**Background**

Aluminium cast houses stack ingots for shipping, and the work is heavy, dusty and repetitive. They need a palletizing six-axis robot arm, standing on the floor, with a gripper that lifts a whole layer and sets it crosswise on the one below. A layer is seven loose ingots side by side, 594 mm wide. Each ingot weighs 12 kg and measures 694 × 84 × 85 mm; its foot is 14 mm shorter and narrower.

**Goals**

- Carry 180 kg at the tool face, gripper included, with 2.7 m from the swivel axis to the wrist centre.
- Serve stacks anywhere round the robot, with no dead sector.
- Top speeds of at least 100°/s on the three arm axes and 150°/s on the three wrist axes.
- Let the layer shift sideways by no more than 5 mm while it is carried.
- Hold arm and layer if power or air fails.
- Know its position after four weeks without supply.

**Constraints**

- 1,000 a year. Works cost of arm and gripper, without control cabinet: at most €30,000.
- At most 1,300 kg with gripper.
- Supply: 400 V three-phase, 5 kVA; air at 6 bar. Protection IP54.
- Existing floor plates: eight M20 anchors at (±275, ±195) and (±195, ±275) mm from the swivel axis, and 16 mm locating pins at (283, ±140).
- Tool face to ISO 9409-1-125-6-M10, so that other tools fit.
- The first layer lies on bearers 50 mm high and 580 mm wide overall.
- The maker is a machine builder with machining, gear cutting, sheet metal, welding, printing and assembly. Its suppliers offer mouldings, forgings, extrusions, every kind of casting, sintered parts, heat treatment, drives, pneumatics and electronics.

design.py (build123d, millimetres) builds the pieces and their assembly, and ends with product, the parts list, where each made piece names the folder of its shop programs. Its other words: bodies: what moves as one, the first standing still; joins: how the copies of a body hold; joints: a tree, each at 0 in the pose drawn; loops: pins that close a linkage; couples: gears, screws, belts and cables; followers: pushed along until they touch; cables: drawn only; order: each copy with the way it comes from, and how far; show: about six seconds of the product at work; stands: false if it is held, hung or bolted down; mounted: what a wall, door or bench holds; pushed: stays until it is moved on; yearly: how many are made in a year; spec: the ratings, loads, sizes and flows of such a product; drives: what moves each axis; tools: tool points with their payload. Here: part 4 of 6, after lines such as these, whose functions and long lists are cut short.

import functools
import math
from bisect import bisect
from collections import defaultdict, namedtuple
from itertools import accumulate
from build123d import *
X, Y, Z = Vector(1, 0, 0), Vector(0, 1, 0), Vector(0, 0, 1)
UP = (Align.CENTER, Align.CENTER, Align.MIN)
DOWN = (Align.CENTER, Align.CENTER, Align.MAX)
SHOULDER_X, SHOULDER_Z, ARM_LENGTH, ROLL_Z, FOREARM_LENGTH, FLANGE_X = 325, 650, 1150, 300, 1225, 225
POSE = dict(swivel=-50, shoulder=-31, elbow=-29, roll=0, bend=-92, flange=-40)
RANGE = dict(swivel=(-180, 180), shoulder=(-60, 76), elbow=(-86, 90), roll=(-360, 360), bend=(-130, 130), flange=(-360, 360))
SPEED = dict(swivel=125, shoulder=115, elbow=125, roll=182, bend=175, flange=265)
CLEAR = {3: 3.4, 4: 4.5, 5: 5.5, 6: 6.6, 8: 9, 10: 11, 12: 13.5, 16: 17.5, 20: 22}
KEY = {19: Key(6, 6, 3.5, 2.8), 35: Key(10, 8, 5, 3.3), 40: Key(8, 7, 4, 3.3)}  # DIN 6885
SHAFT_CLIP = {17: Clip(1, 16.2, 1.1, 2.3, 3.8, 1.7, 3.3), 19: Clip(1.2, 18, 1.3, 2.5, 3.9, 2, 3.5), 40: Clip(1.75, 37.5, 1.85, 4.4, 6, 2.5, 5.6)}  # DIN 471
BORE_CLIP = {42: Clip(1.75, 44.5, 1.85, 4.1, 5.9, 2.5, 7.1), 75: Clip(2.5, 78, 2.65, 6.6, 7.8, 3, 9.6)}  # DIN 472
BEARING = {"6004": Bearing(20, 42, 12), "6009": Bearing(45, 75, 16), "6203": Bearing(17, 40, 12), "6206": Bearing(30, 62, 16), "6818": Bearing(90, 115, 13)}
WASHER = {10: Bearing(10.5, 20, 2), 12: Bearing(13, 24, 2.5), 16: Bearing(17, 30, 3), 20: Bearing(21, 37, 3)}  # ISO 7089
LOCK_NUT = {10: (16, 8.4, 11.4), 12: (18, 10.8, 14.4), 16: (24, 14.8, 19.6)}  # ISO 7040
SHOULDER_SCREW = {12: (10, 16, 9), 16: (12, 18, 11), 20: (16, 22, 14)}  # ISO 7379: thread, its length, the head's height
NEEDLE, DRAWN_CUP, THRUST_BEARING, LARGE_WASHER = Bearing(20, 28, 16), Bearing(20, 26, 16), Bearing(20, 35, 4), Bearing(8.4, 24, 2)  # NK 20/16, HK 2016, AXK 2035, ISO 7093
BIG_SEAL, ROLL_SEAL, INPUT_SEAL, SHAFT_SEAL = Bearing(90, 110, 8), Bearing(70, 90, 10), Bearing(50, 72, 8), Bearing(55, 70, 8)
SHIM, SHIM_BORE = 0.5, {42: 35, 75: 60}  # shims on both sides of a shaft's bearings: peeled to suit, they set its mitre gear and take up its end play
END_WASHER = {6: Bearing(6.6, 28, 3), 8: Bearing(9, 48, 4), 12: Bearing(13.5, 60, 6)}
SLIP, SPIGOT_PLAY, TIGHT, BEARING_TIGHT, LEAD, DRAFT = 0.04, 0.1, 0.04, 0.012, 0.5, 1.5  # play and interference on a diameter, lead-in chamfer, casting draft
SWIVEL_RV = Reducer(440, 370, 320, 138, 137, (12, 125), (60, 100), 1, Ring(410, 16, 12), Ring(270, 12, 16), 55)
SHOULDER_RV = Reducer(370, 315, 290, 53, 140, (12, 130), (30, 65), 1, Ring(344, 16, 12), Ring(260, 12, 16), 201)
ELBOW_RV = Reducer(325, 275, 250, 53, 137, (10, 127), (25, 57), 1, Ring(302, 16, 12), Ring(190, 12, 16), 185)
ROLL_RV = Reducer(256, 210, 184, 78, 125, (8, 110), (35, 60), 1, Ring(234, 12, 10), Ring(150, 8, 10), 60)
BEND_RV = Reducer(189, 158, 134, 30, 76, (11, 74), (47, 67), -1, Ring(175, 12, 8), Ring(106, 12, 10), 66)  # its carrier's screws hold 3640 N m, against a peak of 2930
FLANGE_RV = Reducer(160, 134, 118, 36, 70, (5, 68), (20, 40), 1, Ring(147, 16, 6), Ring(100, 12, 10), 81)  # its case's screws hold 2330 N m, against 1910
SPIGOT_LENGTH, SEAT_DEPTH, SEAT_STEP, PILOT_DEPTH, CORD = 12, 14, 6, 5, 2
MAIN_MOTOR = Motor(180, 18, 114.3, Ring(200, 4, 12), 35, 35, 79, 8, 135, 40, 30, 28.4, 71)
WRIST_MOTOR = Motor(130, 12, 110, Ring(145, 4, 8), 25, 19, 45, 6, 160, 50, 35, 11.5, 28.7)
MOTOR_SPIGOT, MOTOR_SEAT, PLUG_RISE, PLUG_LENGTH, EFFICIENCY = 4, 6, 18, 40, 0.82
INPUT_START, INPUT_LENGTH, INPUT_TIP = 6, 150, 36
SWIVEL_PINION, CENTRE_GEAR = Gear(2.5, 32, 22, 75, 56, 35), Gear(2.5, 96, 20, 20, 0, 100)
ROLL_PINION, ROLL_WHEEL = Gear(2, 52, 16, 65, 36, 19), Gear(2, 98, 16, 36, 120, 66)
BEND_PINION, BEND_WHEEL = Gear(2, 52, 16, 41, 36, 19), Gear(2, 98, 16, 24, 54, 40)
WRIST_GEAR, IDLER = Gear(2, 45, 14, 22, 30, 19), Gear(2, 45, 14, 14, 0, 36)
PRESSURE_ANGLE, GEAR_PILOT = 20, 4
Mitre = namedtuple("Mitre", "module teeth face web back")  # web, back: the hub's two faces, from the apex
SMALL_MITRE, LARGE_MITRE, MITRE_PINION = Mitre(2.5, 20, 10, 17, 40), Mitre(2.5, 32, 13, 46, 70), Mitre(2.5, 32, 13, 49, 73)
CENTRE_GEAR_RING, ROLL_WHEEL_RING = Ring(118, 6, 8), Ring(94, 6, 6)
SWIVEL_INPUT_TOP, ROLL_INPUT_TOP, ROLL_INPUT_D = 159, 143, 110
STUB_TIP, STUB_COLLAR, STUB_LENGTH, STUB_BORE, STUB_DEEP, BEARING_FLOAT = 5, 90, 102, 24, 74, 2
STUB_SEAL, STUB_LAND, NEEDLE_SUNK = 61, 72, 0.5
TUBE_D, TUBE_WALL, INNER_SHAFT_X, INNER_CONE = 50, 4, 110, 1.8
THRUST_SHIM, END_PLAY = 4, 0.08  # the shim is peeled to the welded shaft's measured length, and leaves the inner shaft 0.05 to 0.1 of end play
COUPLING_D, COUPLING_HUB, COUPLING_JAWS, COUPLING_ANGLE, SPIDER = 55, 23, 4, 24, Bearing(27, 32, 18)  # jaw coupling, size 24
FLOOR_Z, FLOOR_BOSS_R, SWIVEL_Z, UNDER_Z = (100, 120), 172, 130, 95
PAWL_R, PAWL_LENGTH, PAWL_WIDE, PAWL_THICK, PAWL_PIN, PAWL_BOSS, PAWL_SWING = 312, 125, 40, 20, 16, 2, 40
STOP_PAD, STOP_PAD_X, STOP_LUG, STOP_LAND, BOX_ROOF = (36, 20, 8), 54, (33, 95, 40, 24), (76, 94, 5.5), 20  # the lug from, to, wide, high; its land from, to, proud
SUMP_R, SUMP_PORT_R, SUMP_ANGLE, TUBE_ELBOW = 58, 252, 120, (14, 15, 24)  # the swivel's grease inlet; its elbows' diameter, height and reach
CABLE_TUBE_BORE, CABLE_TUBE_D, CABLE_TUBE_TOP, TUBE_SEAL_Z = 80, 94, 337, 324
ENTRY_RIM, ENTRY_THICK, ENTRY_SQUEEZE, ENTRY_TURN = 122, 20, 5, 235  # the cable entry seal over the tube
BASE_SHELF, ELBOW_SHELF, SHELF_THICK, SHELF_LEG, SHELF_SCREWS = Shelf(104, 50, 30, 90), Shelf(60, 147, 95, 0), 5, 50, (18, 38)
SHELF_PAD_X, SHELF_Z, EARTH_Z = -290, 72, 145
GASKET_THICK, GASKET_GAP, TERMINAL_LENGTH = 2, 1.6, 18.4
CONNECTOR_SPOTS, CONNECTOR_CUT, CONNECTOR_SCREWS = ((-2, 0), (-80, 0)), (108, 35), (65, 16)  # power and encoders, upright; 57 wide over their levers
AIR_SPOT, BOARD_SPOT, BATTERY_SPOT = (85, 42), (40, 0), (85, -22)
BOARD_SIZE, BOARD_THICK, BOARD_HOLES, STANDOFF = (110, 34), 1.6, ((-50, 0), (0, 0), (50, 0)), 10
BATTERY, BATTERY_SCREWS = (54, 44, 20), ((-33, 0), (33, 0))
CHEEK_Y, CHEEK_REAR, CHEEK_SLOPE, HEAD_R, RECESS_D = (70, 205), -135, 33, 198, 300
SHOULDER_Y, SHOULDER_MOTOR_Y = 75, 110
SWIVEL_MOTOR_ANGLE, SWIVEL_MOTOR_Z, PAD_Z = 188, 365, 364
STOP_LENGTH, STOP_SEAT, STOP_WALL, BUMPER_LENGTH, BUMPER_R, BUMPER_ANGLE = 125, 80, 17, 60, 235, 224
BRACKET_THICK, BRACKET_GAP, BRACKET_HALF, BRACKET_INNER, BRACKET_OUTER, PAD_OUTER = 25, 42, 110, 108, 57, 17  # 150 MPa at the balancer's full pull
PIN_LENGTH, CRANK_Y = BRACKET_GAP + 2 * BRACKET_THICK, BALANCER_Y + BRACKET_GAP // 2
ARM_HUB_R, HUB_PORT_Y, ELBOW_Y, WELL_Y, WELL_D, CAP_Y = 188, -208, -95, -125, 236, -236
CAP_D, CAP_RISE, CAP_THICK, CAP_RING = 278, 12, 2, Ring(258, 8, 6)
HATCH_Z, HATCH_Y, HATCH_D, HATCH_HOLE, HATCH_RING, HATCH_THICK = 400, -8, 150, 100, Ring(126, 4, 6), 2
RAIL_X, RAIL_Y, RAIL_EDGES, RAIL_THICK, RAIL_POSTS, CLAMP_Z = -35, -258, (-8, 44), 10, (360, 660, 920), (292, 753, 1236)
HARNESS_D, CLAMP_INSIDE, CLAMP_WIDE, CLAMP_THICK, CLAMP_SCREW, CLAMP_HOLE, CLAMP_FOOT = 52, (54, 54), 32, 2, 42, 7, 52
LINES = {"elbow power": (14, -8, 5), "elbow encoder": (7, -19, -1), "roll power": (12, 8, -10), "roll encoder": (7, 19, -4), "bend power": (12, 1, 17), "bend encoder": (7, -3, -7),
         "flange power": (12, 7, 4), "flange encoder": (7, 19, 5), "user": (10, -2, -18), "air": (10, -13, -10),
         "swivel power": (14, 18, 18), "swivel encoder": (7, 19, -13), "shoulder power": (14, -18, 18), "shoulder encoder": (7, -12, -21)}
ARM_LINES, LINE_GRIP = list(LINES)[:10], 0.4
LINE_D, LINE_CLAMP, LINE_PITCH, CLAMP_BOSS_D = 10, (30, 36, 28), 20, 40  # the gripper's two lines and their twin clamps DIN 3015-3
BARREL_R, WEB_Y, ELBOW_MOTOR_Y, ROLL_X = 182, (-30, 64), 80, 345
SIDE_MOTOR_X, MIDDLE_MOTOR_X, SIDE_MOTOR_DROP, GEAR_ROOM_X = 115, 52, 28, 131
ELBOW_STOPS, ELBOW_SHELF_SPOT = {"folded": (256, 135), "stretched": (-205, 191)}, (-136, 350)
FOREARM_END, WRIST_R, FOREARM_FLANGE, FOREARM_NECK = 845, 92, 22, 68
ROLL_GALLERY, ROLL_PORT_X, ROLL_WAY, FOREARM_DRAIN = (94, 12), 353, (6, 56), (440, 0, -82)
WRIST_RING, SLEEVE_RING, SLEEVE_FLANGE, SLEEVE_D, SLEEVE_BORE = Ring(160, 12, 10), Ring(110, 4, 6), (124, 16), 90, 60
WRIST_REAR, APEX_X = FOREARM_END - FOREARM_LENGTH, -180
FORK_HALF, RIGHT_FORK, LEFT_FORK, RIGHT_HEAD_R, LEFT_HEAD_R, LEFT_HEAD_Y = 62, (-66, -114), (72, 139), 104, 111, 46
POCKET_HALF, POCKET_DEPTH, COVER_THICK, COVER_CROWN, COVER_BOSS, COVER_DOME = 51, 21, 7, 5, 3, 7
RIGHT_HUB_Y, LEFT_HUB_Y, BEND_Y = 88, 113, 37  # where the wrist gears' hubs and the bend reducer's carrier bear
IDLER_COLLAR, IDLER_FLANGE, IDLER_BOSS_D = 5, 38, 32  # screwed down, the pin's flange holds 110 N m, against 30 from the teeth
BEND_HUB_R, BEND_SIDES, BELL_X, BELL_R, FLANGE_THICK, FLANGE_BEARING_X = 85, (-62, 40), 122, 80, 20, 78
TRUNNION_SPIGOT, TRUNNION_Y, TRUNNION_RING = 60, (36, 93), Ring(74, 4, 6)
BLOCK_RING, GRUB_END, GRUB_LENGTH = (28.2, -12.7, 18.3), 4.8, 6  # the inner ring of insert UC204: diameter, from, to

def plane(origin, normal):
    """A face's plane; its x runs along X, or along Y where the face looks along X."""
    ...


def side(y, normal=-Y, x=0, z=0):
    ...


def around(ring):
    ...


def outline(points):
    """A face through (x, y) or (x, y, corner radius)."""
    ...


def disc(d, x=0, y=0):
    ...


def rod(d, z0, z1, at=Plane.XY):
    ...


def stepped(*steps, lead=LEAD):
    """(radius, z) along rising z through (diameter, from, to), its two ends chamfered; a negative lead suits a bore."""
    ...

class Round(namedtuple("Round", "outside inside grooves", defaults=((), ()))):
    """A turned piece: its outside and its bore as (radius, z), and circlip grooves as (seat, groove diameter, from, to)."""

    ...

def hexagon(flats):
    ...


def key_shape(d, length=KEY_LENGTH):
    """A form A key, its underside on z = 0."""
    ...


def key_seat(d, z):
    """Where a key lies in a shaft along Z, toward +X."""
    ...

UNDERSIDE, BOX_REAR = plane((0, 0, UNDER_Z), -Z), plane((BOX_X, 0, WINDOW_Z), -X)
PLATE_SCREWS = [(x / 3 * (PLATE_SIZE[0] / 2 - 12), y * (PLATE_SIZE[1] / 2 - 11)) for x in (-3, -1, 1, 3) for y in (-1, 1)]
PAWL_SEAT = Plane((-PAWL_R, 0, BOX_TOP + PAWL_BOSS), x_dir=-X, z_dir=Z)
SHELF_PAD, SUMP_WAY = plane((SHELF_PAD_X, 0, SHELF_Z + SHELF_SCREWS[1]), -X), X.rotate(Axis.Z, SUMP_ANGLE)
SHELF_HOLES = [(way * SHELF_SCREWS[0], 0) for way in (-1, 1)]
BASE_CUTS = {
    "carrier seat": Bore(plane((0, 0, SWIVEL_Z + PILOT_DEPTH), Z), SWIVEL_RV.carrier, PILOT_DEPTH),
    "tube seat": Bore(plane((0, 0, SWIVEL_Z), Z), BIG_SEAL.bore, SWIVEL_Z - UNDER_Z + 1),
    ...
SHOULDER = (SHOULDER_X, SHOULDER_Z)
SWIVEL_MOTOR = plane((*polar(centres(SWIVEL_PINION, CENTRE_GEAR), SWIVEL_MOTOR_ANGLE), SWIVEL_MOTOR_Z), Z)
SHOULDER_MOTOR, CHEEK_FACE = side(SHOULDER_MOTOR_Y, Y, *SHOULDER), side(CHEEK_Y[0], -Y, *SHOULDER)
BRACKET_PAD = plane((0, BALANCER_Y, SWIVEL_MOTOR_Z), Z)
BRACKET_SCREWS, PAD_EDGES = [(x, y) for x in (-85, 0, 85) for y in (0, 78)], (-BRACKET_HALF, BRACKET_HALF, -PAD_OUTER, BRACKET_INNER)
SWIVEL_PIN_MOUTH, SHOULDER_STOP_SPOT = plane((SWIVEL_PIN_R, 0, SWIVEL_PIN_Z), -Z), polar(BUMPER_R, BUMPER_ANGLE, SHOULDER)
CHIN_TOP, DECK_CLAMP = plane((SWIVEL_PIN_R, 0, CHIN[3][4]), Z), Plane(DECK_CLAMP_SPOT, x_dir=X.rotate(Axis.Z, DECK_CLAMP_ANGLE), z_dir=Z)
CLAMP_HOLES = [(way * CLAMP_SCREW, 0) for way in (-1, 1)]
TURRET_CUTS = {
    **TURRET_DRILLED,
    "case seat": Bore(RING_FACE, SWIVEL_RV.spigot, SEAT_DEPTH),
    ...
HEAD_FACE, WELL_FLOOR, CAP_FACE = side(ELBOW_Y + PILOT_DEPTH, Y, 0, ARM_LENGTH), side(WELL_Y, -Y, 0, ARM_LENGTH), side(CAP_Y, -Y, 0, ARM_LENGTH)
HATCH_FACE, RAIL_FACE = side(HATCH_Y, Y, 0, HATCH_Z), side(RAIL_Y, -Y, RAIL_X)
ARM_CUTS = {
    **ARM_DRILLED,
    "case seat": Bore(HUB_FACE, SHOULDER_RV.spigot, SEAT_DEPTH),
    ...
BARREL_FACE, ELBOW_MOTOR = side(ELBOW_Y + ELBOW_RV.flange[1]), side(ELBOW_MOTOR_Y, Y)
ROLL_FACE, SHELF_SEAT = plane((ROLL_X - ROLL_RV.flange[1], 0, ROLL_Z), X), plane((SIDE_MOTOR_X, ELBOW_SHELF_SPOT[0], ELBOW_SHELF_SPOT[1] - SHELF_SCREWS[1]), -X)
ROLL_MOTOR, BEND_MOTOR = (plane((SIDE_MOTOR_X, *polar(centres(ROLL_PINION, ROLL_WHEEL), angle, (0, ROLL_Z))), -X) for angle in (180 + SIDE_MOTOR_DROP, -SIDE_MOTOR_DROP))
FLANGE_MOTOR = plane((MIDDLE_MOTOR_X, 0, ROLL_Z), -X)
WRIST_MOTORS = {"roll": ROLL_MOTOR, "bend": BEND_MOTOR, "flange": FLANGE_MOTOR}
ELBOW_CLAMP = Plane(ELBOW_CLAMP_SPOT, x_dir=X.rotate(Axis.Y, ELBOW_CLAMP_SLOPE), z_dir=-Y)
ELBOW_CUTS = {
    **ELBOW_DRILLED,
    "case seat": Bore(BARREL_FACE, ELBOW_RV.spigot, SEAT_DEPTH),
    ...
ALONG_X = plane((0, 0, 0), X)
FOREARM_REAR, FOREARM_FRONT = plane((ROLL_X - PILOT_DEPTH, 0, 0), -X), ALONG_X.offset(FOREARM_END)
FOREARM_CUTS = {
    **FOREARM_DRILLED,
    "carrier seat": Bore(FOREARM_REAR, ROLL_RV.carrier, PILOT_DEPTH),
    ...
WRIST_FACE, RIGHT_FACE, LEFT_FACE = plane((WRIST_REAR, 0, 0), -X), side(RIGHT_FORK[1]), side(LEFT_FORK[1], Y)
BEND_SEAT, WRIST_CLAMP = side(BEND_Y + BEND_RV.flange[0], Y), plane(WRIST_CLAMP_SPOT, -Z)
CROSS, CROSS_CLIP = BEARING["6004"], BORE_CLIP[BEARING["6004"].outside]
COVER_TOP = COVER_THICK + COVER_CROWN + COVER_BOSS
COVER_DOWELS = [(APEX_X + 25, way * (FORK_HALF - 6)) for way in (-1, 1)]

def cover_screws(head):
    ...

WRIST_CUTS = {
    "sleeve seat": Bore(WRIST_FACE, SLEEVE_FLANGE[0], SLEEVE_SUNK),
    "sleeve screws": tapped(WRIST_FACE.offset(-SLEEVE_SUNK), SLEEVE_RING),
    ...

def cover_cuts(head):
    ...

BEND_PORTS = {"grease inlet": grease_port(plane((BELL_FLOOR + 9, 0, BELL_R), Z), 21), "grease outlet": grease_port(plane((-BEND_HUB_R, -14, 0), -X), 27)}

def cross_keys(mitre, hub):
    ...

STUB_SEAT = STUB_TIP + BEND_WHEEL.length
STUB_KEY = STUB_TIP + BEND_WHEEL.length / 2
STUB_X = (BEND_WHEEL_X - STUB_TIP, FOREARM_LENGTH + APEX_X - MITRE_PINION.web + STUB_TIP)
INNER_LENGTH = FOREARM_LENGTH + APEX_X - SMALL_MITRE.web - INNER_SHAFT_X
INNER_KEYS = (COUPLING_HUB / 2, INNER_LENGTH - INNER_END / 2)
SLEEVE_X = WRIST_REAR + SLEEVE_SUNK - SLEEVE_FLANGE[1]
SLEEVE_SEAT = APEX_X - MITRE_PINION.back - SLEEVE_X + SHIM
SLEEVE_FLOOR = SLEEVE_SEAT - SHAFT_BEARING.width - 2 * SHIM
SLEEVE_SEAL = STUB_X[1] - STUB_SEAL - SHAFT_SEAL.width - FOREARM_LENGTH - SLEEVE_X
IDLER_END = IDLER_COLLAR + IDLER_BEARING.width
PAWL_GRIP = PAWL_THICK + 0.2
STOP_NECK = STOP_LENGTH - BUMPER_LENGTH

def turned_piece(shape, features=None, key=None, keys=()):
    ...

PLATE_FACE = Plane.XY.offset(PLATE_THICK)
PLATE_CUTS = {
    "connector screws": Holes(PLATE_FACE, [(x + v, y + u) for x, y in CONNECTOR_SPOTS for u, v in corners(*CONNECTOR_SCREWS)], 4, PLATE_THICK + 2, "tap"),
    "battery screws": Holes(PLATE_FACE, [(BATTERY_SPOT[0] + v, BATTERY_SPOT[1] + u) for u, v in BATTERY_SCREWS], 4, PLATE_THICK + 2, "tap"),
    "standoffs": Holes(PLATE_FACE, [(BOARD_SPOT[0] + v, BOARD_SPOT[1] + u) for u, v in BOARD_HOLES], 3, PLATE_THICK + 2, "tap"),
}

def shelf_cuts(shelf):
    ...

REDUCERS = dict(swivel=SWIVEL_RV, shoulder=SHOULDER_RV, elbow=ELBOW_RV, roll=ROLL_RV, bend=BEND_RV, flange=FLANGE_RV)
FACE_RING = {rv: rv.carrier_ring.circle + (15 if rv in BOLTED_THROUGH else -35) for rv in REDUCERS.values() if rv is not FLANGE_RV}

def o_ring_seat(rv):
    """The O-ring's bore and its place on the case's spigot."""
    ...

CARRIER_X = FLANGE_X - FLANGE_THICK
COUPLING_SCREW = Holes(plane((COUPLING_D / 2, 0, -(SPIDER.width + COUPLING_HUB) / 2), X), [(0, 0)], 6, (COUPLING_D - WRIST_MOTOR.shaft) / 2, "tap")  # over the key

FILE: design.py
def make_lock_nut(d):
    flats, high, whole = LOCK_NUT[d]
    with BuildPart() as nut:
        extrude(hexagon(flats), high)
        extrude(Plane.XY.offset(high) * disc(flats - 1), whole - high, taper=20)
        Hole(d / 2)
    return nut.part


def make_ring(bore, outside, width):
    with BuildPart() as ring:
        Cylinder(outside / 2, width, align=UP)
        Hole(bore / 2)
    return ring.part


def make_dowel(d, length):
    return turned_piece(Round(stepped((d, 0, length))))


def make_ring_terminal():
    with BuildPart() as terminal:
        with BuildSketch():
            Circle(6)
            Rectangle(12.8, 4.8, align=(Align.MIN, Align.CENTER))
            Circle(3.2, mode=Mode.SUBTRACT)
        extrude(amount=1)
        with BuildSketch(plane((TERMINAL_LENGTH, 0, 2.8), -X)):
            Circle(2.8)
            Circle(1.8, mode=Mode.SUBTRACT)
        extrude(amount=6.2)
    return terminal.part


def make_tube_grommet():
    r = CABLE_TUBE_BORE / 2
    with BuildPart() as grommet:
        revolve(Plane.XZ * outline([(r - 2, -15), (r + 0.3, -15), (r + 0.3, 0), (r + 6, 0), (r + 6, 5, 2), (r - 2, 5, 4)]), Axis.Z)
    return grommet.part


def make_cable_entry_seal():
    """As it is before its seat squeezes it onto the lines; the slits that let them in are left out"""
    with BuildPart() as seal:
        Cylinder((BIG_SEAL.outside + ENTRY_SQUEEZE) / 2, ENTRY_THICK, align=DOWN)
        Cylinder(ENTRY_RIM / 2, 3, align=UP)
        for d, u, v in LINES.values():
            with Locations((u, v)):
                Hole((d - LINE_GRIP) / 2)
    return seal.part


def make_line_clamp():
    with BuildPart() as clamp:
        Box(*LINE_CLAMP, align=UP)
        fillet(clamp.edges().filter_by(Axis.Z), 3)
        with BuildSketch(Plane.YZ):
            with Locations(*[(way * LINE_PITCH / 2, LINE_CLAMP[2] / 2) for way in (-1, 1)]):
                Circle(LINE_D / 2 - 0.2)
        extrude(amount=LINE_CLAMP[0], both=True, mode=Mode.SUBTRACT)
        Hole(CLEAR[6] / 2)
    return clamp.part


def make_clamp_liner(lines=()):
    """As it is before the clamp squeezes it onto the sleeve, or onto each of the bare lines."""
    half, high = CLAMP_INSIDE[0] / 2, CLAMP_INSIDE[1]
    arch = lambda x, y, radius: outline([(-x, 0), (x, 0), (x, y, radius), (-x, y, radius)])
    with BuildPart() as liner:
        extrude(Plane.XZ * arch(half, high + 0.5, CLAMP_THICK), CLAMP_WIDE / 2, both=True)
        for y in (-CLAMP_WIDE / 2, CLAMP_WIDE / 2 + 3):  # a lip on each side of the clamp
            extrude(side(y) * arch(half + CLAMP_THICK, high + CLAMP_THICK, 2 * CLAMP_THICK), 3)
        holes = [(d - LINE_GRIP, u, v) for d, u, v in map(LINES.get, lines)] or [(HARNESS_D - 2, 0, 0)]
        add([rod(d, -CLAMP_WIDE, CLAMP_WIDE, side(0, -Y, u, high / 2 + v)) for d, u, v in holes], mode=Mode.SUBTRACT)
    return liner.part


def race(ball):
    """The diameter at which a bearing's rings part, and the span of its balls."""
    return ball.bore + 0.32 * (ball.outside - ball.bore), 0.3 * ball.width, 0.7 * ball.width


def make_inner_ring(name):
    ball = BEARING[name]
    d, z0, z1 = race(ball)
    return turned_piece(Round(stepped((d, 0, z0), (d + 3, z0, z1), (d, z1, ball.width), lead=0), stepped((ball.bore, 0, ball.width), lead=0)))


def make_outer_ring(name):
    ball = BEARING[name]
    (d, z0, z1), seal = race(ball), ball.outside - 0.25 * (ball.outside - ball.bore)
    inside = stepped((seal, 0, 0.3), (d + 0.06, 0.3, z0 - 0.03), (d + 3.06, z0 - 0.03, z1 + 0.03), (d + 0.06, z1 + 0.03, ball.width - 0.3), (seal, ball.width - 0.3, ball.width), lead=0)
    return turned_piece(Round(stepped((ball.outside, 0, ball.width)), inside))


def make_seal(seal):
    """Its open side, which faces the grease, lies on z = 0."""
    r, rim, wide = seal.bore / 2, seal.outside / 2, seal.width
    with BuildPart() as ring:
        revolve(Plane.XZ * outline([(rim, 0), (rim, wide), (r + 1, wide), (r, 3), (r, 2), (r + 3, 2), (r + 3, wide - 2), (rim - 2.5, wide - 2), (rim - 2.5, 0)]), Axis.Z)
    return ring.part


def make_o_ring(bore):
    with BuildPart() as ring:
        Torus((bore + CORD) / 2, CORD / 2)
    return ring.part


def make_shaft_circlip(d):
    clip = SHAFT_CLIP[d]
    inner, across, hanging = clip.groove / 2, clip.gap / 2 + clip.hole, (Align.CENTER, Align.MAX)
    with BuildPart() as ring:
        with BuildSketch():
            with Locations((0, 0.2 * clip.wide)):
                Circle(inner + 0.8 * clip.wide)
            with Locations((-across, -0.6 * inner), (across, -0.6 * inner)):
                Rectangle(2 * clip.hole, inner + clip.lug, align=hanging)
            Circle(inner + clip.lug, mode=Mode.INTERSECT)
            Circle(inner, mode=Mode.SUBTRACT)
            Rectangle(clip.gap, inner + 2 * clip.lug, align=hanging, mode=Mode.SUBTRACT)
            fillet(vertices(), 0.15 * clip.wide)
            with Locations(*[(way * across, -math.sqrt((inner + clip.lug - clip.hole) ** 2 - across**2)) for way in (-1, 1)]):
                Circle(clip.hole / 2, mode=Mode.SUBTRACT)
        extrude(amount=clip.thick)
    return ring.part


def make_bore_circlip(d):
    clip = BORE_CLIP[d]
    outer = clip.groove / 2
    reach, across = outer - clip.lug + clip.hole, clip.gap / 2 + clip.hole
    turn = math.asin(across / reach)
    with BuildPart() as ring:
        with BuildSketch():
            Circle(outer + clip.wide)
            with Locations((0, -0.2 * clip.wide)):
                Circle(outer - 0.8 * clip.wide, mode=Mode.SUBTRACT)
            with Locations(Rot(0, 0, math.degrees(turn)) * Pos(-clip.gap / 4, -outer)):
                Rectangle(2 * clip.hole + clip.gap / 2, 2 * clip.lug)
            mirror(about=Plane.YZ)
            Circle(outer, mode=Mode.INTERSECT)
            Rectangle(clip.gap, 2 * outer, align=(Align.CENTER, Align.MAX), mode=Mode.SUBTRACT)
            fillet(vertices(), 0.2 * clip.wide)
            with Locations(*[(way * across, -reach * math.cos(turn)) for way in (-1, 1)]):
                Circle(clip.hole / 2, mode=Mode.SUBTRACT)
        extrude(amount=clip.thick)
    return ring.part


def make_key(d):
    with BuildPart() as key:
        add(key_shape(d))
        chamfer(key.faces().filter_by(Plane.XY).edges(), 0.3)
    return key.part


def make_shoulder_screw(d, grip):
    screw, length, head = SHOULDER_SCREW[d]
    with BuildPart() as bolt:
        Cylinder(0.75 * d, head, align=UP)
        Cylinder((d - SLIP) / 2, grip, align=DOWN)
        Cylinder(screw / 2, grip + length, align=DOWN)
        extrude(Plane.XY.offset(0.45 * head) * hexagon(d / 2), head, mode=Mode.SUBTRACT)
    return bolt.part


def clevis_grip(clevis):
    """Both lugs, and a washer under the head."""
    return clevis.gap + 2 * clevis.lug + WASHER[clevis.pin].width


def make_bumper(stop):
    return turned_piece(Round(stepped((stop.sleeve, 0, BUMPER_LENGTH), lead=1), stepped((stop.neck, 0, BUMPER_LENGTH), lead=0)))


def make_stop_pad():
    with BuildPart() as pad:
        Box(*STOP_PAD, align=UP)
    return pad.part


# ================================================================ the links' frames
BASE = Rot(0, 0, -POSE["swivel"])
TURRET = Location()
LOWER = Pos(SHOULDER_X, 0, SHOULDER_Z) * Rot(0, POSE["shoulder"], 0)
ELBOW = LOWER * Pos(0, 0, ARM_LENGTH) * Rot(0, -POSE["elbow"], 0)
FORE = ELBOW * Pos(0, 0, ROLL_Z)
WRIST = FORE * Pos(FOREARM_LENGTH, 0, 0)
HAND = WRIST * Rot(0, -POSE["bend"], 0)
TOOL = HAND * Pos(FLANGE_X, 0, 0) * Rot(0, -90, 0) * Rot(0, 0, POSE["flange"])
FLIP, UPRIGHT = Rot(180, 0, 0), Rot(0, 0, -90)

# ================================================================ where each copy goes, what holds it, and in which order
PLACES, BODIES, JOINS, JOINTS, COUPLES, LOOPS, DRIVES = defaultdict(list), defaultdict(list, base=[]), [], [], [], [], []


def lift(z):
    return Pos(0, 0, z)


def along(place, sign=1):
    return list(place.z_axis.direction * sign)


def point(frame, *at):
    return list((frame * Pos(*at)).position)


def put(piece, link, *places):
    names = [f"{piece}-{len(PLACES[piece]) + k + 1}" for k in range(len(places))]
    PLACES[piece] += places
    BODIES[link] += names
    return names


def hinge(name, on, moves, place, **more):
    JOINTS.append(dict(name=name, type="hinge", on=on, moves=moves, at=list(place.position), axis=along(place), **more))


def main_axis(name, on, moves, place):
    hinge(name, on, moves, place, range=[end - POSE[name] for end in RANGE[name]])


Wheel = namedtuple("Wheel", "link copy place teeth")


def in_mesh(wheel, place, teeth, contact):
    """`place` turned until its gaps take the wheel's teeth, and its turns for each turn of the wheel."""
    angles, runs = [], []
    for frame in (wheel.place, place):
        local = (frame.inverse() * Pos(contact)).position
        angles.append(math.degrees(math.atan2(local.Y, local.X)))
        runs.append(frame.z_axis.direction.cross(contact - frame.position))
    sense = math.copysign(1, runs[0].dot(runs[1]))
    return place * Rot(0, 0, angles[1] - (sense * angles[0] * wheel.teeth + 180) / teeth), sense * wheel.teeth / teeth


def geared(wheel, piece, link, on, place, gear):
    """The next gear of a train, on a shaft of its own."""
    if isinstance(gear, Mitre):
        contact = place.position + place.z_axis.direction + wheel.place.z_axis.direction
    else:
        contact = (place.position + wheel.place.position) / 2
    place, ratio = in_mesh(wheel, place, gear.teeth, contact)
    (copy,) = put(piece, link, place)
    hinge(link, on, link, place)
    COUPLES.append(dict(follows=link, drive=wheel.link, ratio=ratio, between=[copy, wheel.copy]))
    return Wheel(link, copy, place, gear.teeth)


def reduced(axis, link, on, place):
    """The shaft that drives an axis's reducer."""
    hinge(link, on, link, place)
    parts = [f"{axis.title()} reducer {part}-1" for part in ("input", "case" if axis == "shoulder" else "carrier")]
    sense = -1 if axis in ("swivel", "shoulder", "flange") else 1  # a carrier turns with its input and a case against it; elbow and flange have their axes the other way
    COUPLES.append(dict(follows=link, drive=axis, ratio=sense * REDUCERS[axis].ratio, unit=True, between=parts))


def first_gear(axis, piece, link, on, place, gear):
    reduced(axis, link, on, place)
    return Wheel(link, put(piece, link, place)[0], place, gear.teeth)

class Bench(list):
    """Steps of assembly. A copy comes in along its own z: from above for a positive travel, from below for a negative one."""

    def bring(self, names, place, travel):
        self.append({"put": names, "from": along(place, math.copysign(1, travel)), "travel": abs(travel)} if travel else {"put": names})
        return names[0]

    def fit(self, piece, link, places, travel=0, join=None, to=()):
        places = places if isinstance(places, list) else [places]
        names = put(piece, link, *places)
        JOINS.extend([name, other, join] for name in names for other in to)
        return self.bring(names, places[0], travel)

    def lead(self, names, frame, *moves):
        """A way in of several straight moves, given outward in the frame."""
        self.append({"put": names, "path": [list((frame * Pos(*move)).position - frame.position) for move in moves]})
        return names[0]

    def gear(self, wheel, travel):
        self.bring([wheel.copy], wheel.place, travel)

    def unit(self, name, steps, place, travel):
        self.append({"group": name, "steps": steps})
        self.bring([f"@{name}"], place, travel)

    def screws(self, d, length, link, face, spots):
        self.fit(f"Screw M{d}x{length}", link, [face * Pos(x, y) for x, y in spots], length + 5)

    def ring(self, ring, length, link, face):
        self.screws(ring.screw, length, link, face, around(ring))

    def ring_from_side(self, ring, length, link, face, washers=False):
        """Screws that are brought in from outside their circle."""
        for x, y in around(ring):
            if washers:
                self.lead(put(f"Washer M{ring.screw}", link, face * Pos(x, y)), face, (0, 0, length + 2), (2 * x, 2 * y, 250))
            self.lead(put(f"Screw M{ring.screw}x{length}", link, face * Pos(x, y, washers * WASHER[ring.screw].width)), face, (0, 0, length + 2), (2 * x, 2 * y, 250))

    def lock_nuts(self, d, link, places):
        self.fit(f"Washer M{d}", link, places, 25)
        self.fit(f"Lock nut M{d}", link, [place * lift(WASHER[d].width) for place in places], 25)

    def clevis_bolt(self, piece, link, place, clevis):
        half = clevis.gap / 2 + clevis.lug
        self.fit(f"Washer M{clevis.pin}", link, place * lift(half), 20)
        self.fit(piece, link, place * lift(clevis_grip(clevis) - half), 70)
        self.lock_nuts(SHOULDER_SCREW[clevis.pin][0], link, [place * FLIP * lift(half)])

    def key(self, d, link, shaft, z):
        self.fit(f"Key {KEY[d].width}", link, shaft * key_seat(d, z), 8)

    def bearing(self, name, inner_link, outer_link, place, travel, shaft=None, housing=None):
        rings = put(f"Inner ring {name}", inner_link, place) + put(f"Outer ring {name}", outer_link, place)
        JOINS.extend([ring, seat, "press"] for ring, seat in zip(rings, (shaft, housing)) if seat)
        self.bring(rings, place, travel)

    def reducer(self, axis, case, carrier, travel=0, shaft=None):
        """case, carrier and input shaft: each a link and a place."""
        name, rv = f"{axis.title()} reducer", REDUCERS[axis]
        self.bring(put(f"{name} case", *case) + put(f"{name} carrier", *carrier) + (put(f"{name} input", *shaft) if shaft else []), case[1], travel)
        self.fit(f"{axis.title()} O-ring", case[0], case[1] * lift(o_ring_seat(rv)[1]), rv.seat * rv.length)
        if rv in FACE_RING:
            self.fit(f"{axis.title()} face ring", carrier[0], carrier[1] * lift(CORD / 4), -10)

    def motor(self, axis, link, place, rotor_link, rotor, ratio, **drag):
        size, motor = ("Wrist", WRIST_MOTOR) if axis in WRIST_MOTORS else ("Main", MAIN_MOTOR)
        parts = put(f"{size} motor stator", link, place) + put(f"{size} motor rotor", rotor_link, rotor)
        torques = dict(rated=round(motor.rated * ratio * EFFICIENCY, -1), peak=round(motor.peak * ratio * EFFICIENCY, -1))
        DRIVES.append(dict(joint=axis, by=parts, speed=SPEED[axis], brake=True, **torques, **({"with": drag["after"]} if drag else {})))
        self.bring(parts + put(f"{size} motor brake", link, place * lift(motor.stator)) + put(f"{size} motor encoder", link, place * lift(motor.stator + motor.brake)), place, 0)

    def pinion_motor(self, axis, link, place, wheel, gear, screw, **drag):
        """A motor whose keyed pinion drives the wheel."""
        motor, shaft = WRIST_MOTOR if axis in WRIST_MOTORS else MAIN_MOTOR, f"{axis} rotor"
        pinion, washer = geared(wheel, f"{axis.title()} pinion", shaft, link, place * lift(-INPUT_START - gear.length), gear), END_WASHER[motor.end_screw]
        unit = Bench()
        unit.motor(axis, link, place, shaft, pinion.place * lift(INPUT_START + gear.length), REDUCERS[axis].ratio * wheel.teeth / gear.teeth, **drag)
        unit.gear(pinion, -90)
        unit.fit(f"End washer M{motor.end_screw}", shaft, pinion.place * FLIP, 10)
        unit.screws(motor.end_screw, screw, shaft, pinion.place * FLIP * lift(washer.width), [(0, 0)])
        self.unit(f"{axis} motor", unit, place, 120)
        self.ring(motor.ring, motor.screw_length, link, place * lift(motor.plate))

    def inline_motor(self, axis, link, place, casting):
        """A main motor that carries its reducer's input gear."""
        shaft, gear = f"{axis} rotor", place * FLIP * lift(INPUT_START)
        reduced(axis, shaft, link, place)
        self.fit("Input seal", link, place * lift(-MOTOR_SEAT - INPUT_SEAL.width - 4), 40, "press", [casting])
        unit = Bench()
        unit.motor(axis, link, place, shaft, place, REDUCERS[axis].ratio)
        unit.fit(f"{axis.title()} reducer input", shaft, gear, 90)
        unit.screws(8, 80, shaft, gear * lift(INPUT_LENGTH - 10), [(0, 0)])
        self.unit(f"{axis} motor", unit, place, 280)
        self.ring(MAIN_MOTOR.ring, MAIN_MOTOR.screw_length, link, place * lift(MAIN_MOTOR.plate))

    def stop(self, axis, link, frame, seat, wall, screw):
        """Its screw comes through the wall from behind, so that a bent pin can be changed."""
        unit, place = Bench(), frame * seat.at.offset(STOP_SEAT - seat.depth).location
        pin = unit.fit(f"{axis.title()} stop pin", link, place)
        unit.fit(f"{axis.title()} bumper", link, place * lift(STOP_NECK), BUMPER_LENGTH + 10, "glue", [pin])
        self.unit(pin.lower().replace("-", " "), unit, place, seat.depth + 10)
        self.screws(12, screw, link, place * FLIP * lift(wall[1] - wall[0]), [(0, 0)])

    def plug(self, link, frame, *ports):
        for port in ports:
            self.fit("Grease plug", link, [frame * place for place in port.places()], 15)

    def line_clamp(self, link, place):
        self.fit("Line clamp", link, place, 20)
        self.screws(6, 40, link, place * lift(LINE_CLAMP[2]), [(0, 0)])

    def harness_clamps(self, liner, link, *places):
        for piece in (liner, "Harness clamp"):
            self.fit(piece, link, list(places), 60)
        self.fit("Screw M6x12", link, [place * Pos(x, y, CLAMP_THICK) for place in places for x, y in CLAMP_HOLES], 17)

    def shelf(self, name, link, place, shelf, seat, travel):
        """The lines are clamped to it first, and it goes in with them."""
        unit = Bench()
        unit.fit(f"{name} shelf", link, place)
        unit.harness_clamps(f"{name} liner", link, place * shelf_cuts(shelf)["clamp screws"].at.location)
        self.append({"group": f"{name.lower()} shelf", "steps": unit})
        self.lead([f"@{name.lower()} shelf"], place, *travel)
        self.screws(6, 16, link, seat * lift(SHELF_THICK), SHELF_HOLES)


main_axis("swivel", "base", "turret", lift(SWIVEL_Z + SWIVEL_RV.length / 2))
main_axis("shoulder", "turret", "lower arm", LOWER * side(0, Y).location)
main_axis("elbow", "lower arm", "elbow housing", ELBOW * side(0).location)
main_axis("roll", "elbow housing", "forearm", ELBOW * ROLL_FACE.location)
main_axis("bend", "forearm", "hand", WRIST * side(0).location)
main_axis("flange", "hand", "gripper", TOOL)
MOTOR_PLACES = {  # each motor's plugs lie toward its x
    "swivel": SWIVEL_MOTOR.location * Rot(0, 0, 180), "shoulder": SHOULDER_MOTOR.location * Rot(0, 0, 90), "elbow": ELBOW * ELBOW_MOTOR.location * Rot(0, 0, 180),
    "roll": ELBOW * ROLL_MOTOR.location * Rot(0, 0, 180), "bend": ELBOW * BEND_MOTOR.location, "flange": ELBOW * FLANGE_MOTOR.location * Rot(0, 0, -90)}
PLATE, EARTH = BASE * BOX_REAR.location * lift(GASKET_GAP), BASE * BASE_CUTS["earth screw"].at.location * Rot(0, 0, -90)
BOARD, BATTERY_PLACE = PLATE * Pos(*BOARD_SPOT) * UPRIGHT * FLIP * lift(STANDOFF), PLATE * Pos(*BATTERY_SPOT) * UPRIGHT * FLIP
BASE_SHELF_PLACE, ELBOW_SHELF_PLACE = BASE * Pos(SHELF_PAD_X - SHELF_THICK, 0, SHELF_Z) * FLIP, ELBOW * Pos(SIDE_MOTOR_X, *ELBOW_SHELF_SPOT) * Rot(0, 0, 180)
ENTRY_SEAL, RAIL_CLAMPS = lift(PAD_Z) * Rot(0, 0, ENTRY_TURN), [LOWER * RAIL_FACE.location * Pos(0, z, RAIL_THICK) for z in CLAMP_Z]
TUBE_ELBOWS = [BASE * BASE_CUTS[name].places()[0] * Rot(0, 0, turn - SUMP_ANGLE) for name, turn in (("tube port", 180), ("sump port", 0))]


def swivel_steps(bench):
    seat = lift(SWIVEL_Z)
    centre = first_gear("swivel", "Centre gear", "centre gear", "turret", seat * lift(SWIVEL_INPUT_TOP - GEAR_PILOT), CENTRE_GEAR)
    drive = Bench()
    drive.reducer("swivel", ("turret", seat), ("base", BASE * seat), shaft=(centre.link, seat))
    drive.gear(centre, 20)
    drive.ring(CENTRE_GEAR_RING, 30, centre.link, centre.place * lift(CENTRE_GEAR.length))
    turret = Bench()
    turret.fit("Turret", "turret", TURRET)
    turret.unit("swivel reducer", drive, seat, -120)
    turret.ring(SWIVEL_RV.case_ring, 60, "turret", seat * lift(SWIVEL_RV.flange[0]) * FLIP)
    foot = Bench()
    foot.fit("Base", "base", BASE)
    foot.plug("base", BASE, BASE_CUTS["clamping holes"], BASE_CUTS["grease inlet"])
    foot.fit("Tube elbow", "base", TUBE_ELBOWS, 15)
    foot.fit("Cable tube", "base", BASE, 200, "press", ["Base-1"])
    foot.unit("turret", turret, seat, 260)
    foot.ring(SWIVEL_RV.carrier_ring, 60, "base", BASE * UNDERSIDE.location)
    foot.fit("Tube grommet", "base", lift(UNDER_Z) * FLIP, 30, "press", ["Cable tube-1"])
    bench.unit("base and turret", foot, seat, 0)
    bench.fit("Large seal", "turret", lift(TUBE_SEAL_Z), 60, "press", ["Turret-1"])
    bench.plug("turret", TURRET, TURRET_CUTS["swivel grease ports"])
    bench.fit("Tube grommet", "base", lift(CABLE_TUBE_TOP), 60, "press", ["Cable tube-1"])
    bench.fit("Cable entry seal", "turret", ENTRY_SEAL, 40, "press", ["Turret-1"])
    bench.shelf("Base", "base", BASE_SHELF_PLACE, BASE_SHELF, BASE * SHELF_PAD.location, [(-70, 0, 0), (0, 0, -45), (-150, 0, 0)])
    bench.harness_clamps("Clamp liner", "turret", DECK_CLAMP.location)
    bench.fit("Swivel stop pin", "turret", SWIVEL_PIN_MOUTH.location, 150)
    bench.screws(12, 35, "turret", CHIN_TOP.location * lift(-TURRET_CUTS["pin screw"].head[1]), [(0, 0)])
    bench.stop("shoulder", "turret", TURRET, TURRET_CUTS["stop seat"], CHEEK_Y, 80)
    bench.pinion_motor("swivel", "turret", MOTOR_PLACES["swivel"], centre, SWIVEL_PINION, 20)
    panel, outside = Bench(), PLATE * PLATE_FACE.location
    panel.fit("Connector plate", "base", PLATE)
    panel.fit("Base connector", "base", [outside * Pos(*spot) * UPRIGHT for spot in CONNECTOR_SPOTS], 30)
    panel.screws(4, 8, "base", outside * lift(4), PLATE_CUTS["connector screws"].spots)
    panel.fit("Air inlet", "base", outside * Pos(*AIR_SPOT), 30)
    panel.fit("Air inlet nut", "base", PLATE * Pos(*AIR_SPOT) * FLIP, 25)
    panel.fit("Standoff", "base", [BOARD * Pos(x, y, -STANDOFF) for x, y in BOARD_HOLES], 10)
    panel.fit("Battery board", "base", BOARD, 10)
    panel.screws(3, 6, "base", BOARD * lift(BOARD_THICK), BOARD_HOLES)
    panel.fit("Battery pack", "base", BATTERY_PLACE, 10)
    panel.screws(4, 8, "base", BATTERY_PLACE * lift(4), BATTERY_SCREWS)
    bench.fit("Ring terminal", "base", EARTH, 200)
    bench.screws(6, 12, "base", EARTH * lift(1), [(0, 0)])
    bench.fit("Plate gasket", "base", PLATE * lift(-GASKET_GAP), 20)
    bench.unit("connector panel", panel, PLATE, 50)
    bench.screws(6, 16, "base", outside, PLATE_SCREWS)


def swivel_stop_steps(bench):
    seat = BASE * PAWL_SEAT.location
    for way in (1, -1):
        foot = seat * Rot(0, 0, way * PAWL_SWING) * Pos(STOP_PAD_X, way * (PAWL_WIDE / 2 + STOP_PAD[2]), -PAWL_BOSS)
        bench.fit("Stop pad", "base", foot * Rot(way * (90 - DRAFT), 0, 0) * Pos(0, way * (PAWL_BOSS + PAWL_THICK / 2)), 10, "glue", ["Base-1"])
    hinge("stop lever", "base", "stop lever", seat, range=[-PAWL_SWING, PAWL_SWING])
    bench.fit("Stop lever", "stop lever", seat, 10)
    bench.fit("Lever screw", "base", seat * lift(PAWL_GRIP), 45)


def shoulder_steps(bench):
    case, carrier = LOWER * side(SHOULDER_Y).location, side(SHOULDER_Y, -Y, *SHOULDER).location
    arm = Bench()
    arm.reducer("shoulder", ("lower arm", case), ("turret", carrier))
    arm.bring(put("Lower arm", "lower arm", LOWER), case, 100)
    arm.ring(SHOULDER_RV.case_ring, 55, "lower arm", case * lift(SHOULDER_RV.flange[0]) * FLIP)
    arm.plug("lower arm", LOWER, ARM_CUTS["shoulder grease port"], ARM_CUTS["grease outlet"])
    arm.fit("Arm hatch", "lower arm", LOWER * HATCH_FACE.location, 10)
    arm.ring(HATCH_RING, 10, "lower arm", LOWER * HATCH_FACE.location * lift(HATCH_THICK))
    bench.unit("lower arm", arm, case, 400)
    bench.ring(SHOULDER_RV.carrier_ring, 60, "turret", SHOULDER_MOTOR.location)
    bench.plug("turret", TURRET, TURRET_CUTS["shoulder grease port"])
    bench.inline_motor("shoulder", "turret", MOTOR_PLACES["shoulder"], "Turret-1")


def elbow_steps(bench):
    case, carrier = ELBOW * side(ELBOW_Y, Y).location, LOWER * side(ELBOW_Y, Y, 0, ARM_LENGTH).location
    housing, link = Bench(), "elbow housing"
    housing.reducer("elbow", (link, case), ("lower arm", carrier))
    housing.bring(put("Elbow housing", link, ELBOW), case, 300)
    housing.ring(ELBOW_RV.case_ring, 50, link, case * lift(ELBOW_RV.flange[0]) * FLIP)
    housing.stop("elbow", link, ELBOW, ELBOW_CUTS["folded stop seat"], WEB_Y, 35)
    housing.plug(link, ELBOW, ELBOW_CUTS["gear room inlet"], ELBOW_CUTS["gear room outlet"], ELBOW_CUTS["grease outlet"])
    bench.unit("elbow", housing, case, 300)
    bench.ring(ELBOW_RV.carrier_ring, 60, "lower arm", LOWER * WELL_FLOOR.location)
    bench.fit("Grease plug", "lower arm", LOWER * WELL_FLOOR.location, 15)
    bench.inline_motor("elbow", link, MOTOR_PLACES["elbow"], "Elbow housing-1")
    bench.fit("Elbow cap", "lower arm", LOWER * CAP_FACE.location * lift(CAP_RISE) * FLIP, -20)
    bench.ring(CAP_RING, 10, "lower arm", LOWER * CAP_FACE.location * lift(CAP_THICK))


def fit_cross_shaft(bench, piece, link, housing_link, place, mitre, hub):
    """The shaft goes in with its bearings and keys, between two shims."""
    unit = Bench()
    shaft = unit.fit(piece, link, place)
    unit.bearing("6004", link, housing_link, place * lift(mitre.back), -45, shaft)
    unit.bearing("6004", link, housing_link, place * lift(hub - CROSS.width), 45, shaft)
    for z in cross_keys(mitre, hub):
        unit.key(WRIST_GEAR.bore, link, place, z)
    bench.fit("Shim 42", housing_link, place * lift(mitre.back - SHIM), 80)
    bench.unit(link, unit, place, 110)
    bench.fit("Shim 42", housing_link, place * lift(hub), 35)
    bench.fit("Bore circlip 42", housing_link, place * lift(hub + SHIM), 35)


def housed_shaft(piece, link, place, mitre):
    """A short cross shaft in its flanged sleeve, with its mitre gear on."""
    unit = Bench()
    unit.fit(piece, link, place)
    fit_cross_shaft(unit, "Short cross shaft", mitre.link, link, mitre.place, SMALL_MITRE, RIGHT_HUB_Y)
    unit.gear(mitre, -35)
    unit.fit("Circlip 19", mitre.link, mitre.place * lift(SMALL_MITRE.web) * FLIP, 10)
    return unit


def spur_train(hand, first, face, hub):
    """From the gear on the bend axis through an idler to the gear on the cross shaft."""
    idler = geared(first, "Idler gear", f"{hand} idler", "forearm", WRIST * face.location * Pos(APEX_X / 2, 0, -IDLER_COLLAR) * FLIP, IDLER)
    outer = WRIST * side(0, face.z_dir, APEX_X).location * lift(hub + WRIST_GEAR.length) * FLIP
    return first, idler, geared(idler, "Wrist gear", f"{hand} cross shaft", "forearm", outer, WRIST_GEAR)


def shaft_of(wheel, hub):
    """The frame of a wrist gear's shaft: z outward from the middle of the wrist."""
    return wheel.place * FLIP * lift(-hub - WRIST_GEAR.length)


def close_fork(bench, hand, train, face, head):
    first, idler, last = train
    for wheel in (first, last):
        bench.gear(wheel, -35)
        bench.fit("Circlip 19", wheel.link, wheel.place * FLIP, 10)
    cover, place = Bench(), WRIST * face.location
    lid = cover.fit(f"{hand.title()} cover", "forearm", place)
    cover.plug("forearm", place, cover_cuts(head)["grease port"])
    pin = place * Pos(APEX_X / 2, 0) * FLIP
    cover.fit("Idler pin", "forearm", pin, 20, "press", [lid])
    cover.fit("Large washer", "forearm", pin * FLIP * lift(COVER_TOP), 10)
    cover.screws(8, 20, "forearm", pin * FLIP * lift(COVER_TOP + LARGE_WASHER.width), [(0, 0)])
    wheel = Bench()
    wheel.gear(idler, 0)
    wheel.bearing("6203", "forearm", idler.link, idler.place, -20, housing=idler.copy)
    cover.unit(f"{hand} idler", wheel, pin, 25)
    cover.fit("Circlip 17", "forearm", pin * lift(IDLER_END), 10)
    bench.fit("Cover dowel", "forearm", [place * Pos(x, y, -10) for x, y in COVER_DOWELS], 15, "press", ["Wrist body-1"])
    bench.unit(f"{hand} cover", cover, place, 30)
    bench.screws(5, 16, "forearm", place * lift(COVER_THICK), cover_screws(head))


def hand_unit(mitre):
    """The bend housing with the flange reducer and the tool flange."""
    case, carrier = HAND * ALONG_X.offset(CARRIER_X).location * FLIP, TOOL * lift(FLANGE_THICK)
    unit = Bench()
    unit.reducer("flange", ("hand", case), ("gripper", carrier), shaft=(mitre.link, mitre.place * lift(CARRIER_X) * FLIP))
    unit.bearing("6206", mitre.link, "hand", mitre.place * lift(FLANGE_BEARING_X), -90, "Flange reducer input-1")
    unit.key(WRIST_GEAR.bore, mitre.link, mitre.place, cross_keys(SMALL_MITRE, 0)[0])
    unit.gear(mitre, -35)
    unit.fit("Circlip 19", mitre.link, mitre.place * lift(SMALL_MITRE.web) * FLIP, 10)
    unit.bring(put("Bend housing", "hand", HAND), case, 170)
    unit.plug("hand", HAND, *BEND_PORTS.values())
    unit.ring(FLANGE_RV.case_ring, 30, "hand", case * lift(FLANGE_RV.flange[0]) * FLIP)
    unit.fit("Tool flange", "gripper", carrier * FLIP, 15)
    unit.ring(FLANGE_RV.carrier_ring, 25, "gripper", carrier * FLIP * lift(FLANGE_THICK - 11))
    return unit


def long_shafts(outer, inner):
    """The tubular bend shaft with the flange shaft inside it; both mitre pinions' frames look rearward from the apex."""
    back = FOREARM_LENGTH + APEX_X
    front, rear = outer.place * lift(back - STUB_X[1]), outer.place * lift(back - STUB_X[0]) * FLIP
    shaft, sleeve = inner.place * lift(back - INNER_SHAFT_X) * FLIP, WRIST * ALONG_X.offset(SLEEVE_X).location
    unit = Bench()
    tube = unit.fit("Shaft tube", outer.link, rear * lift(STUB_COLLAR))
    ends = [unit.fit("Shaft end", outer.link, end, -20, "weld", [tube]) for end in (front, rear)]  # TIG, all round
    for end, name in zip((front, rear), ends):  # the deep bearings alone, 730 apart, put the inner shaft's whirling speed at 4500 rpm; it runs at 3600
        unit.fit("Drawn cup bearing", outer.link, end * lift(STUB_DEEP - DRAWN_CUP.width), -STUB_DEEP - 10, "press", [name])
        unit.fit("Needle bearing", outer.link, end * lift(NEEDLE_SUNK), -25, "press", [name])
    unit.fit("Inner shaft", inner.link, shaft, INNER_LENGTH)
    unit.fit("Bearing sleeve", "forearm", sleeve, 200)
    unit.fit("Shaft seal", "forearm", sleeve * lift(SLEEVE_SEAL + SHAFT_SEAL.width) * FLIP, -110, "press", ["Bearing sleeve-1"])
    unit.fit("Shim 75", "forearm", sleeve * lift(SLEEVE_FLOOR), 80)
    unit.bearing("6009", outer.link, "forearm", front * lift(STUB_SEAT), -80, ends[0])
    unit.fit("Shim 75", "forearm", sleeve * lift(SLEEVE_SEAT - SHIM), 60)
    unit.fit("Bore circlip 75", "forearm", sleeve * lift(SLEEVE_SEAT), 60, "snap", ["Bearing sleeve-1"])
    unit.lead(put("Key 8", outer.link, front * key_seat(BEND_WHEEL.bore, STUB_KEY)), front, (6, 0, 0), (0, 0, -60))
    unit.fit("Thrust bearing", inner.link, inner.place * lift(SMALL_MITRE.back), -40)  # it takes the small mitre gear's thrust
    unit.key(WRIST_GEAR.bore, inner.link, shaft, INNER_KEYS[1])
    unit.gear(outer, -60)
    unit.fit("Circlip 40", outer.link, front * lift(STUB_TIP) * FLIP, 40)
    unit.gear(inner, -30)
    JOINS.append([inner.copy, "Inner shaft-1", "press"])
    return unit, sleeve, rear, shaft


def coupling_hub(bench, place):
    key, hub = KEY[WRIST_MOTOR.shaft], bench.fit("Coupling hub", "flange shaft", place, 40)
    bench.fit("Set screw", "flange shaft", place * COUPLING_SCREW.places(GRUB_LENGTH + key.height - key.in_shaft - COUPLING_SCREW.depth)[0], 20)
    return hub


def upper_arm_steps(bench):
    # flange train: reducer, mitre pair on the bend axis, right fork arm, mitre pair, inner shaft
    right, left, rearward = WRIST * side(0).location, WRIST * side(0, Y).location, WRIST * plane((APEX_X, 0, 0), -X).location
    last = first_gear("flange", "Small mitre gear", "flange input", "hand", HAND * ALONG_X.location, SMALL_MITRE)
    across = geared(last, "Small mitre gear", "trunnion shaft", "forearm", right, SMALL_MITRE)
    place = across.place * lift(RIGHT_HUB_Y + WRIST_GEAR.length) * FLIP
    first = Wheel(across.link, put("Wrist gear", across.link, place)[0], place, WRIST_GEAR.teeth)
    right_train = (first, *spur_train("right", first._replace(place=place * FLIP), RIGHT_FACE, RIGHT_HUB_Y)[1:])
    # bend train: reducer, left fork arm, mitre pair, tubular shaft
    first = first_gear("bend", "Wrist gear", "bend input", "forearm", left * lift(LEFT_HUB_Y + WRIST_GEAR.length) * FLIP, WRIST_GEAR)
    left_train = spur_train("left", first, LEFT_FACE, LEFT_HUB_Y)

    wheels, pinions = [], []
    for wheel, hub, mitre, names, link in ((left_train[2], LEFT_HUB_Y, LARGE_MITRE, ("Large mitre wheel", "Large mitre pinion"), "bend shaft"),
                                           (right_train[2], RIGHT_HUB_Y, SMALL_MITRE, ("Small mitre gear", "Small mitre gear"), "flange shaft")):
        shaft = shaft_of(wheel, hub)
        wheels.append(Wheel(wheel.link, put(names[0], wheel.link, shaft)[0], shaft, mitre.teeth))
        pinions.append(geared(wheels[-1], names[1], link, "forearm", rearward, mitre))
        COUPLES[-1]["ratio"] *= -1  # the cross shaft's hinge looks inward, its mitre gear outward

    arm, (large, small) = Bench(), wheels
    arm.fit("Wrist body", "forearm", WRIST)
    fit_cross_shaft(arm, "Long cross shaft", large.link, "forearm", large.place, LARGE_MITRE, LEFT_HUB_Y)
    arm.lead([large.copy], WRIST, (0, -32, 0), (WRIST_REAR - APEX_X - 50, 0, 0))  # it is pushed home and clipped through the cartridge's seat, straight across
    arm.fit("Circlip 19", large.link, large.place * lift(LARGE_MITRE.web) * FLIP, 170)
    cartridge = WRIST * side(0, -Y, APEX_X).location
    arm.unit("cartridge", housed_shaft("Shaft cartridge", "forearm", cartridge, small), cartridge, 120)
    arm.ring(TRUNNION_RING, 20, "forearm", cartridge * lift(TRUNNION_Y[1] - 7))

    arm.fit("Large seal", "forearm", WRIST * WRIST_CUTS["seal seat"].at.location * FLIP * lift(1), -60, "press", ["Wrist body-1"])
    arm.unit("hand", hand_unit(last), WRIST * ALONG_X.location, 220)
    arm.unit("trunnion", housed_shaft("Trunnion", "hand", HAND * side(0).location, across), right, 120)
    arm.ring(TRUNNION_RING, 35, "hand", HAND * side(7 - TRUNNION_Y[1]).location)
    arm.bearing("6818", "hand", "forearm", WRIST * WRIST_CUTS["seal seat"].at.location, 45, "Trunnion-1")
    case, carrier = left * lift(BEND_Y), HAND * side(BEND_Y, Y).location
    reducer = Bench()
    reducer.reducer("bend", ("forearm", case), ("hand", carrier), shaft=("bend input", case))
    reducer.key(WRIST_GEAR.bore, "bend input", left, LEFT_HUB_Y + WRIST_GEAR.length / 2)
    arm.unit("bend reducer", reducer, case, 120)
    arm.ring(BEND_RV.case_ring, 35, "forearm", case * lift(BEND_RV.flange[1]))
    arm.ring(BEND_RV.carrier_ring, 80, "hand", carrier * lift(BEND_RV.length - 11))
    close_fork(arm, "left", left_train, LEFT_FACE, LEFT_HEAD_R)
    close_fork(arm, "right", right_train, RIGHT_FACE, RIGHT_HEAD_R)
    shafts, sleeve, rear, inner = long_shafts(*pinions)
    arm.unit("long shafts", shafts, sleeve, -200)
    arm.ring(SLEEVE_RING, 25, "forearm", sleeve * FLIP)

    case = FORE * ALONG_X.offset(ROLL_X).location * FLIP
    back = ROLL_INPUT_TOP - GEAR_PILOT + ROLL_WHEEL.length  # its teeth are lined up with the bend wheel's, through which its pinion slides in
    roll = first_gear("roll", "Roll wheel", "roll wheel", "elbow housing", rear * lift(ROLL_X - back - STUB_X[0]), ROLL_WHEEL)
    tube, casting = Bench(), Bench()
    casting.fit("Forearm", "forearm", FORE)
    casting.fit("Roll seal", "forearm", case * FLIP * lift(ROLL_GALLERY[1]), -35, "press", ["Forearm-1"])
    casting.plug("forearm", FORE, FOREARM_CUTS["grease outlet"], FOREARM_CUTS["drain"])
    tube.reducer("roll", ("elbow housing", case), ("forearm", case), shaft=(roll.link, roll.place * lift(back) * FLIP))
    tube.unit("forearm with its seal", casting, case, -30)
    tube.ring(ROLL_RV.carrier_ring, 140, "forearm", case * lift(ROLL_RV.length - 11))
    tube.fit("Shaft seal", roll.link, rear * lift(STUB_SEAL), -15, "press", ["Roll reducer input-1"])
    tube.gear(roll, -15)
    tube.ring(ROLL_WHEEL_RING, 35, roll.link, roll.place * lift(7) * FLIP)
    arm.unit("forearm", tube, case, 760)
    arm.ring_from_side(WRIST_RING, 45, "forearm", FORE * FOREARM_FRONT.offset(-FOREARM_FLANGE).location * FLIP, washers=True)  # 175 MPa under each washer
    arm.bearing("6009", "bend shaft", roll.link, rear * lift(STUB_SEAT), -90, "Shaft end-2")
    arm.key(BEND_WHEEL.bore, "bend shaft", rear, STUB_KEY)
    bend = Wheel("bend shaft", arm.fit("Bend wheel", "bend shaft", rear * lift(STUB_TIP), -70), rear * FLIP, BEND_WHEEL.teeth)
    arm.fit("Circlip 40", "bend shaft", rear * lift(STUB_TIP) * FLIP, 45)
    arm.fit("Thrust bearing", "flange shaft", inner * lift(COUPLING_HUB + THRUST_SHIM), -40)
    arm.fit("Thrust shim", "flange shaft", inner * lift(COUPLING_HUB), -40)
    arm.key(WRIST_GEAR.bore, "flange shaft", inner, INNER_KEYS[0])
    coupling = inner * lift(-SPIDER.width / 2)
    JOINS.append([coupling_hub(arm, coupling * FLIP), "Inner shaft-1", "press"])
    arm.fit("Large washer", "flange shaft", inner * FLIP, 25)  # its screw draws the hub on, and holds it flush with the shaft's end
    arm.screws(8, 20, "flange shaft", inner * FLIP * lift(LARGE_WASHER.width), [(0, 0)])
    arm.fit("Coupling spider", "flange shaft", coupling, -30)

    link = "elbow housing"
    bench.unit("upper arm", arm, case, -260)
    bench.ring_from_side(ROLL_RV.case_ring, 40, link, case * lift(ROLL_RV.flange[0]) * FLIP)
    bench.pinion_motor("roll", link, MOTOR_PLACES["roll"], roll, ROLL_PINION, 40)
    bench.pinion_motor("bend", link, MOTOR_PLACES["bend"], bend, BEND_PINION, 16, after="roll")
    middle = Bench()
    middle.motor("flange", link, MOTOR_PLACES["flange"], "flange shaft", inner * lift(MIDDLE_MOTOR_X - INNER_SHAFT_X) * FLIP, FLANGE_RV.ratio, after="bend")
    coupling_hub(middle, coupling)
    bench.unit("flange motor", middle, MOTOR_PLACES["flange"], 120)
    bench.ring(WRIST_MOTOR.ring, WRIST_MOTOR.screw_length, link, MOTOR_PLACES["flange"] * lift(WRIST_MOTOR.plate))
    bench.stop("elbow", link, ELBOW, ELBOW_CUTS["stretched stop seat"], WEB_Y, 35)
    bench.shelf("Elbow", link, ELBOW_SHELF_PLACE, ELBOW_SHELF, ELBOW * SHELF_SEAT.location, [(5, 0, 0), (0, 0, 120)])
    bench.line_clamp(link, ELBOW * ELBOW_CLAMP.location)
    bench.line_clamp("forearm", WRIST * WRIST_CLAMP.location)


def strut(name, on, rear, front, to, stroke):
    """The joints of a cylinder between two pins about their z; gives the frames of its two eyes."""
    way = (front.position - rear.position).normalized()
    hinge(f"{name} swing", on, name, rear)
    JOINTS.append(dict(name=f"{name} stroke", type="slide", on=name, moves=f"{name} rod", at=list(rear.position), axis=list(way), range=stroke))
    LOOPS.append(dict(between=[f"{name} rod", to], at=list(front.position), axis=along(front)))
    return [Plane(pin.position, x_dir=way, z_dir=rear.z_axis.direction).location for pin in (rear, front)]

def bracket_steps(bench):
    bracket, pad = Bench(), BRACKET_PAD.location
    foot = bracket.fit("Bracket foot", "turret", pad)
    cheeks = put("Bracket cheek", "turret", *[pad * side(y, -Y, 0, BRACKET_THICK).location for y in (PIN_LENGTH / 2, -BRACKET_GAP / 2)])
    bracket.bring(cheeks, pad, 20)
    JOINS.extend([name, foot, "weld"] for name in cheeks)  # MAG fillets on both sides
    bench.unit("balancer bracket", bracket, pad, 40)
    bench.screws(16, 50, "turret", pad * lift(BRACKET_THICK), BRACKET_SCREWS)
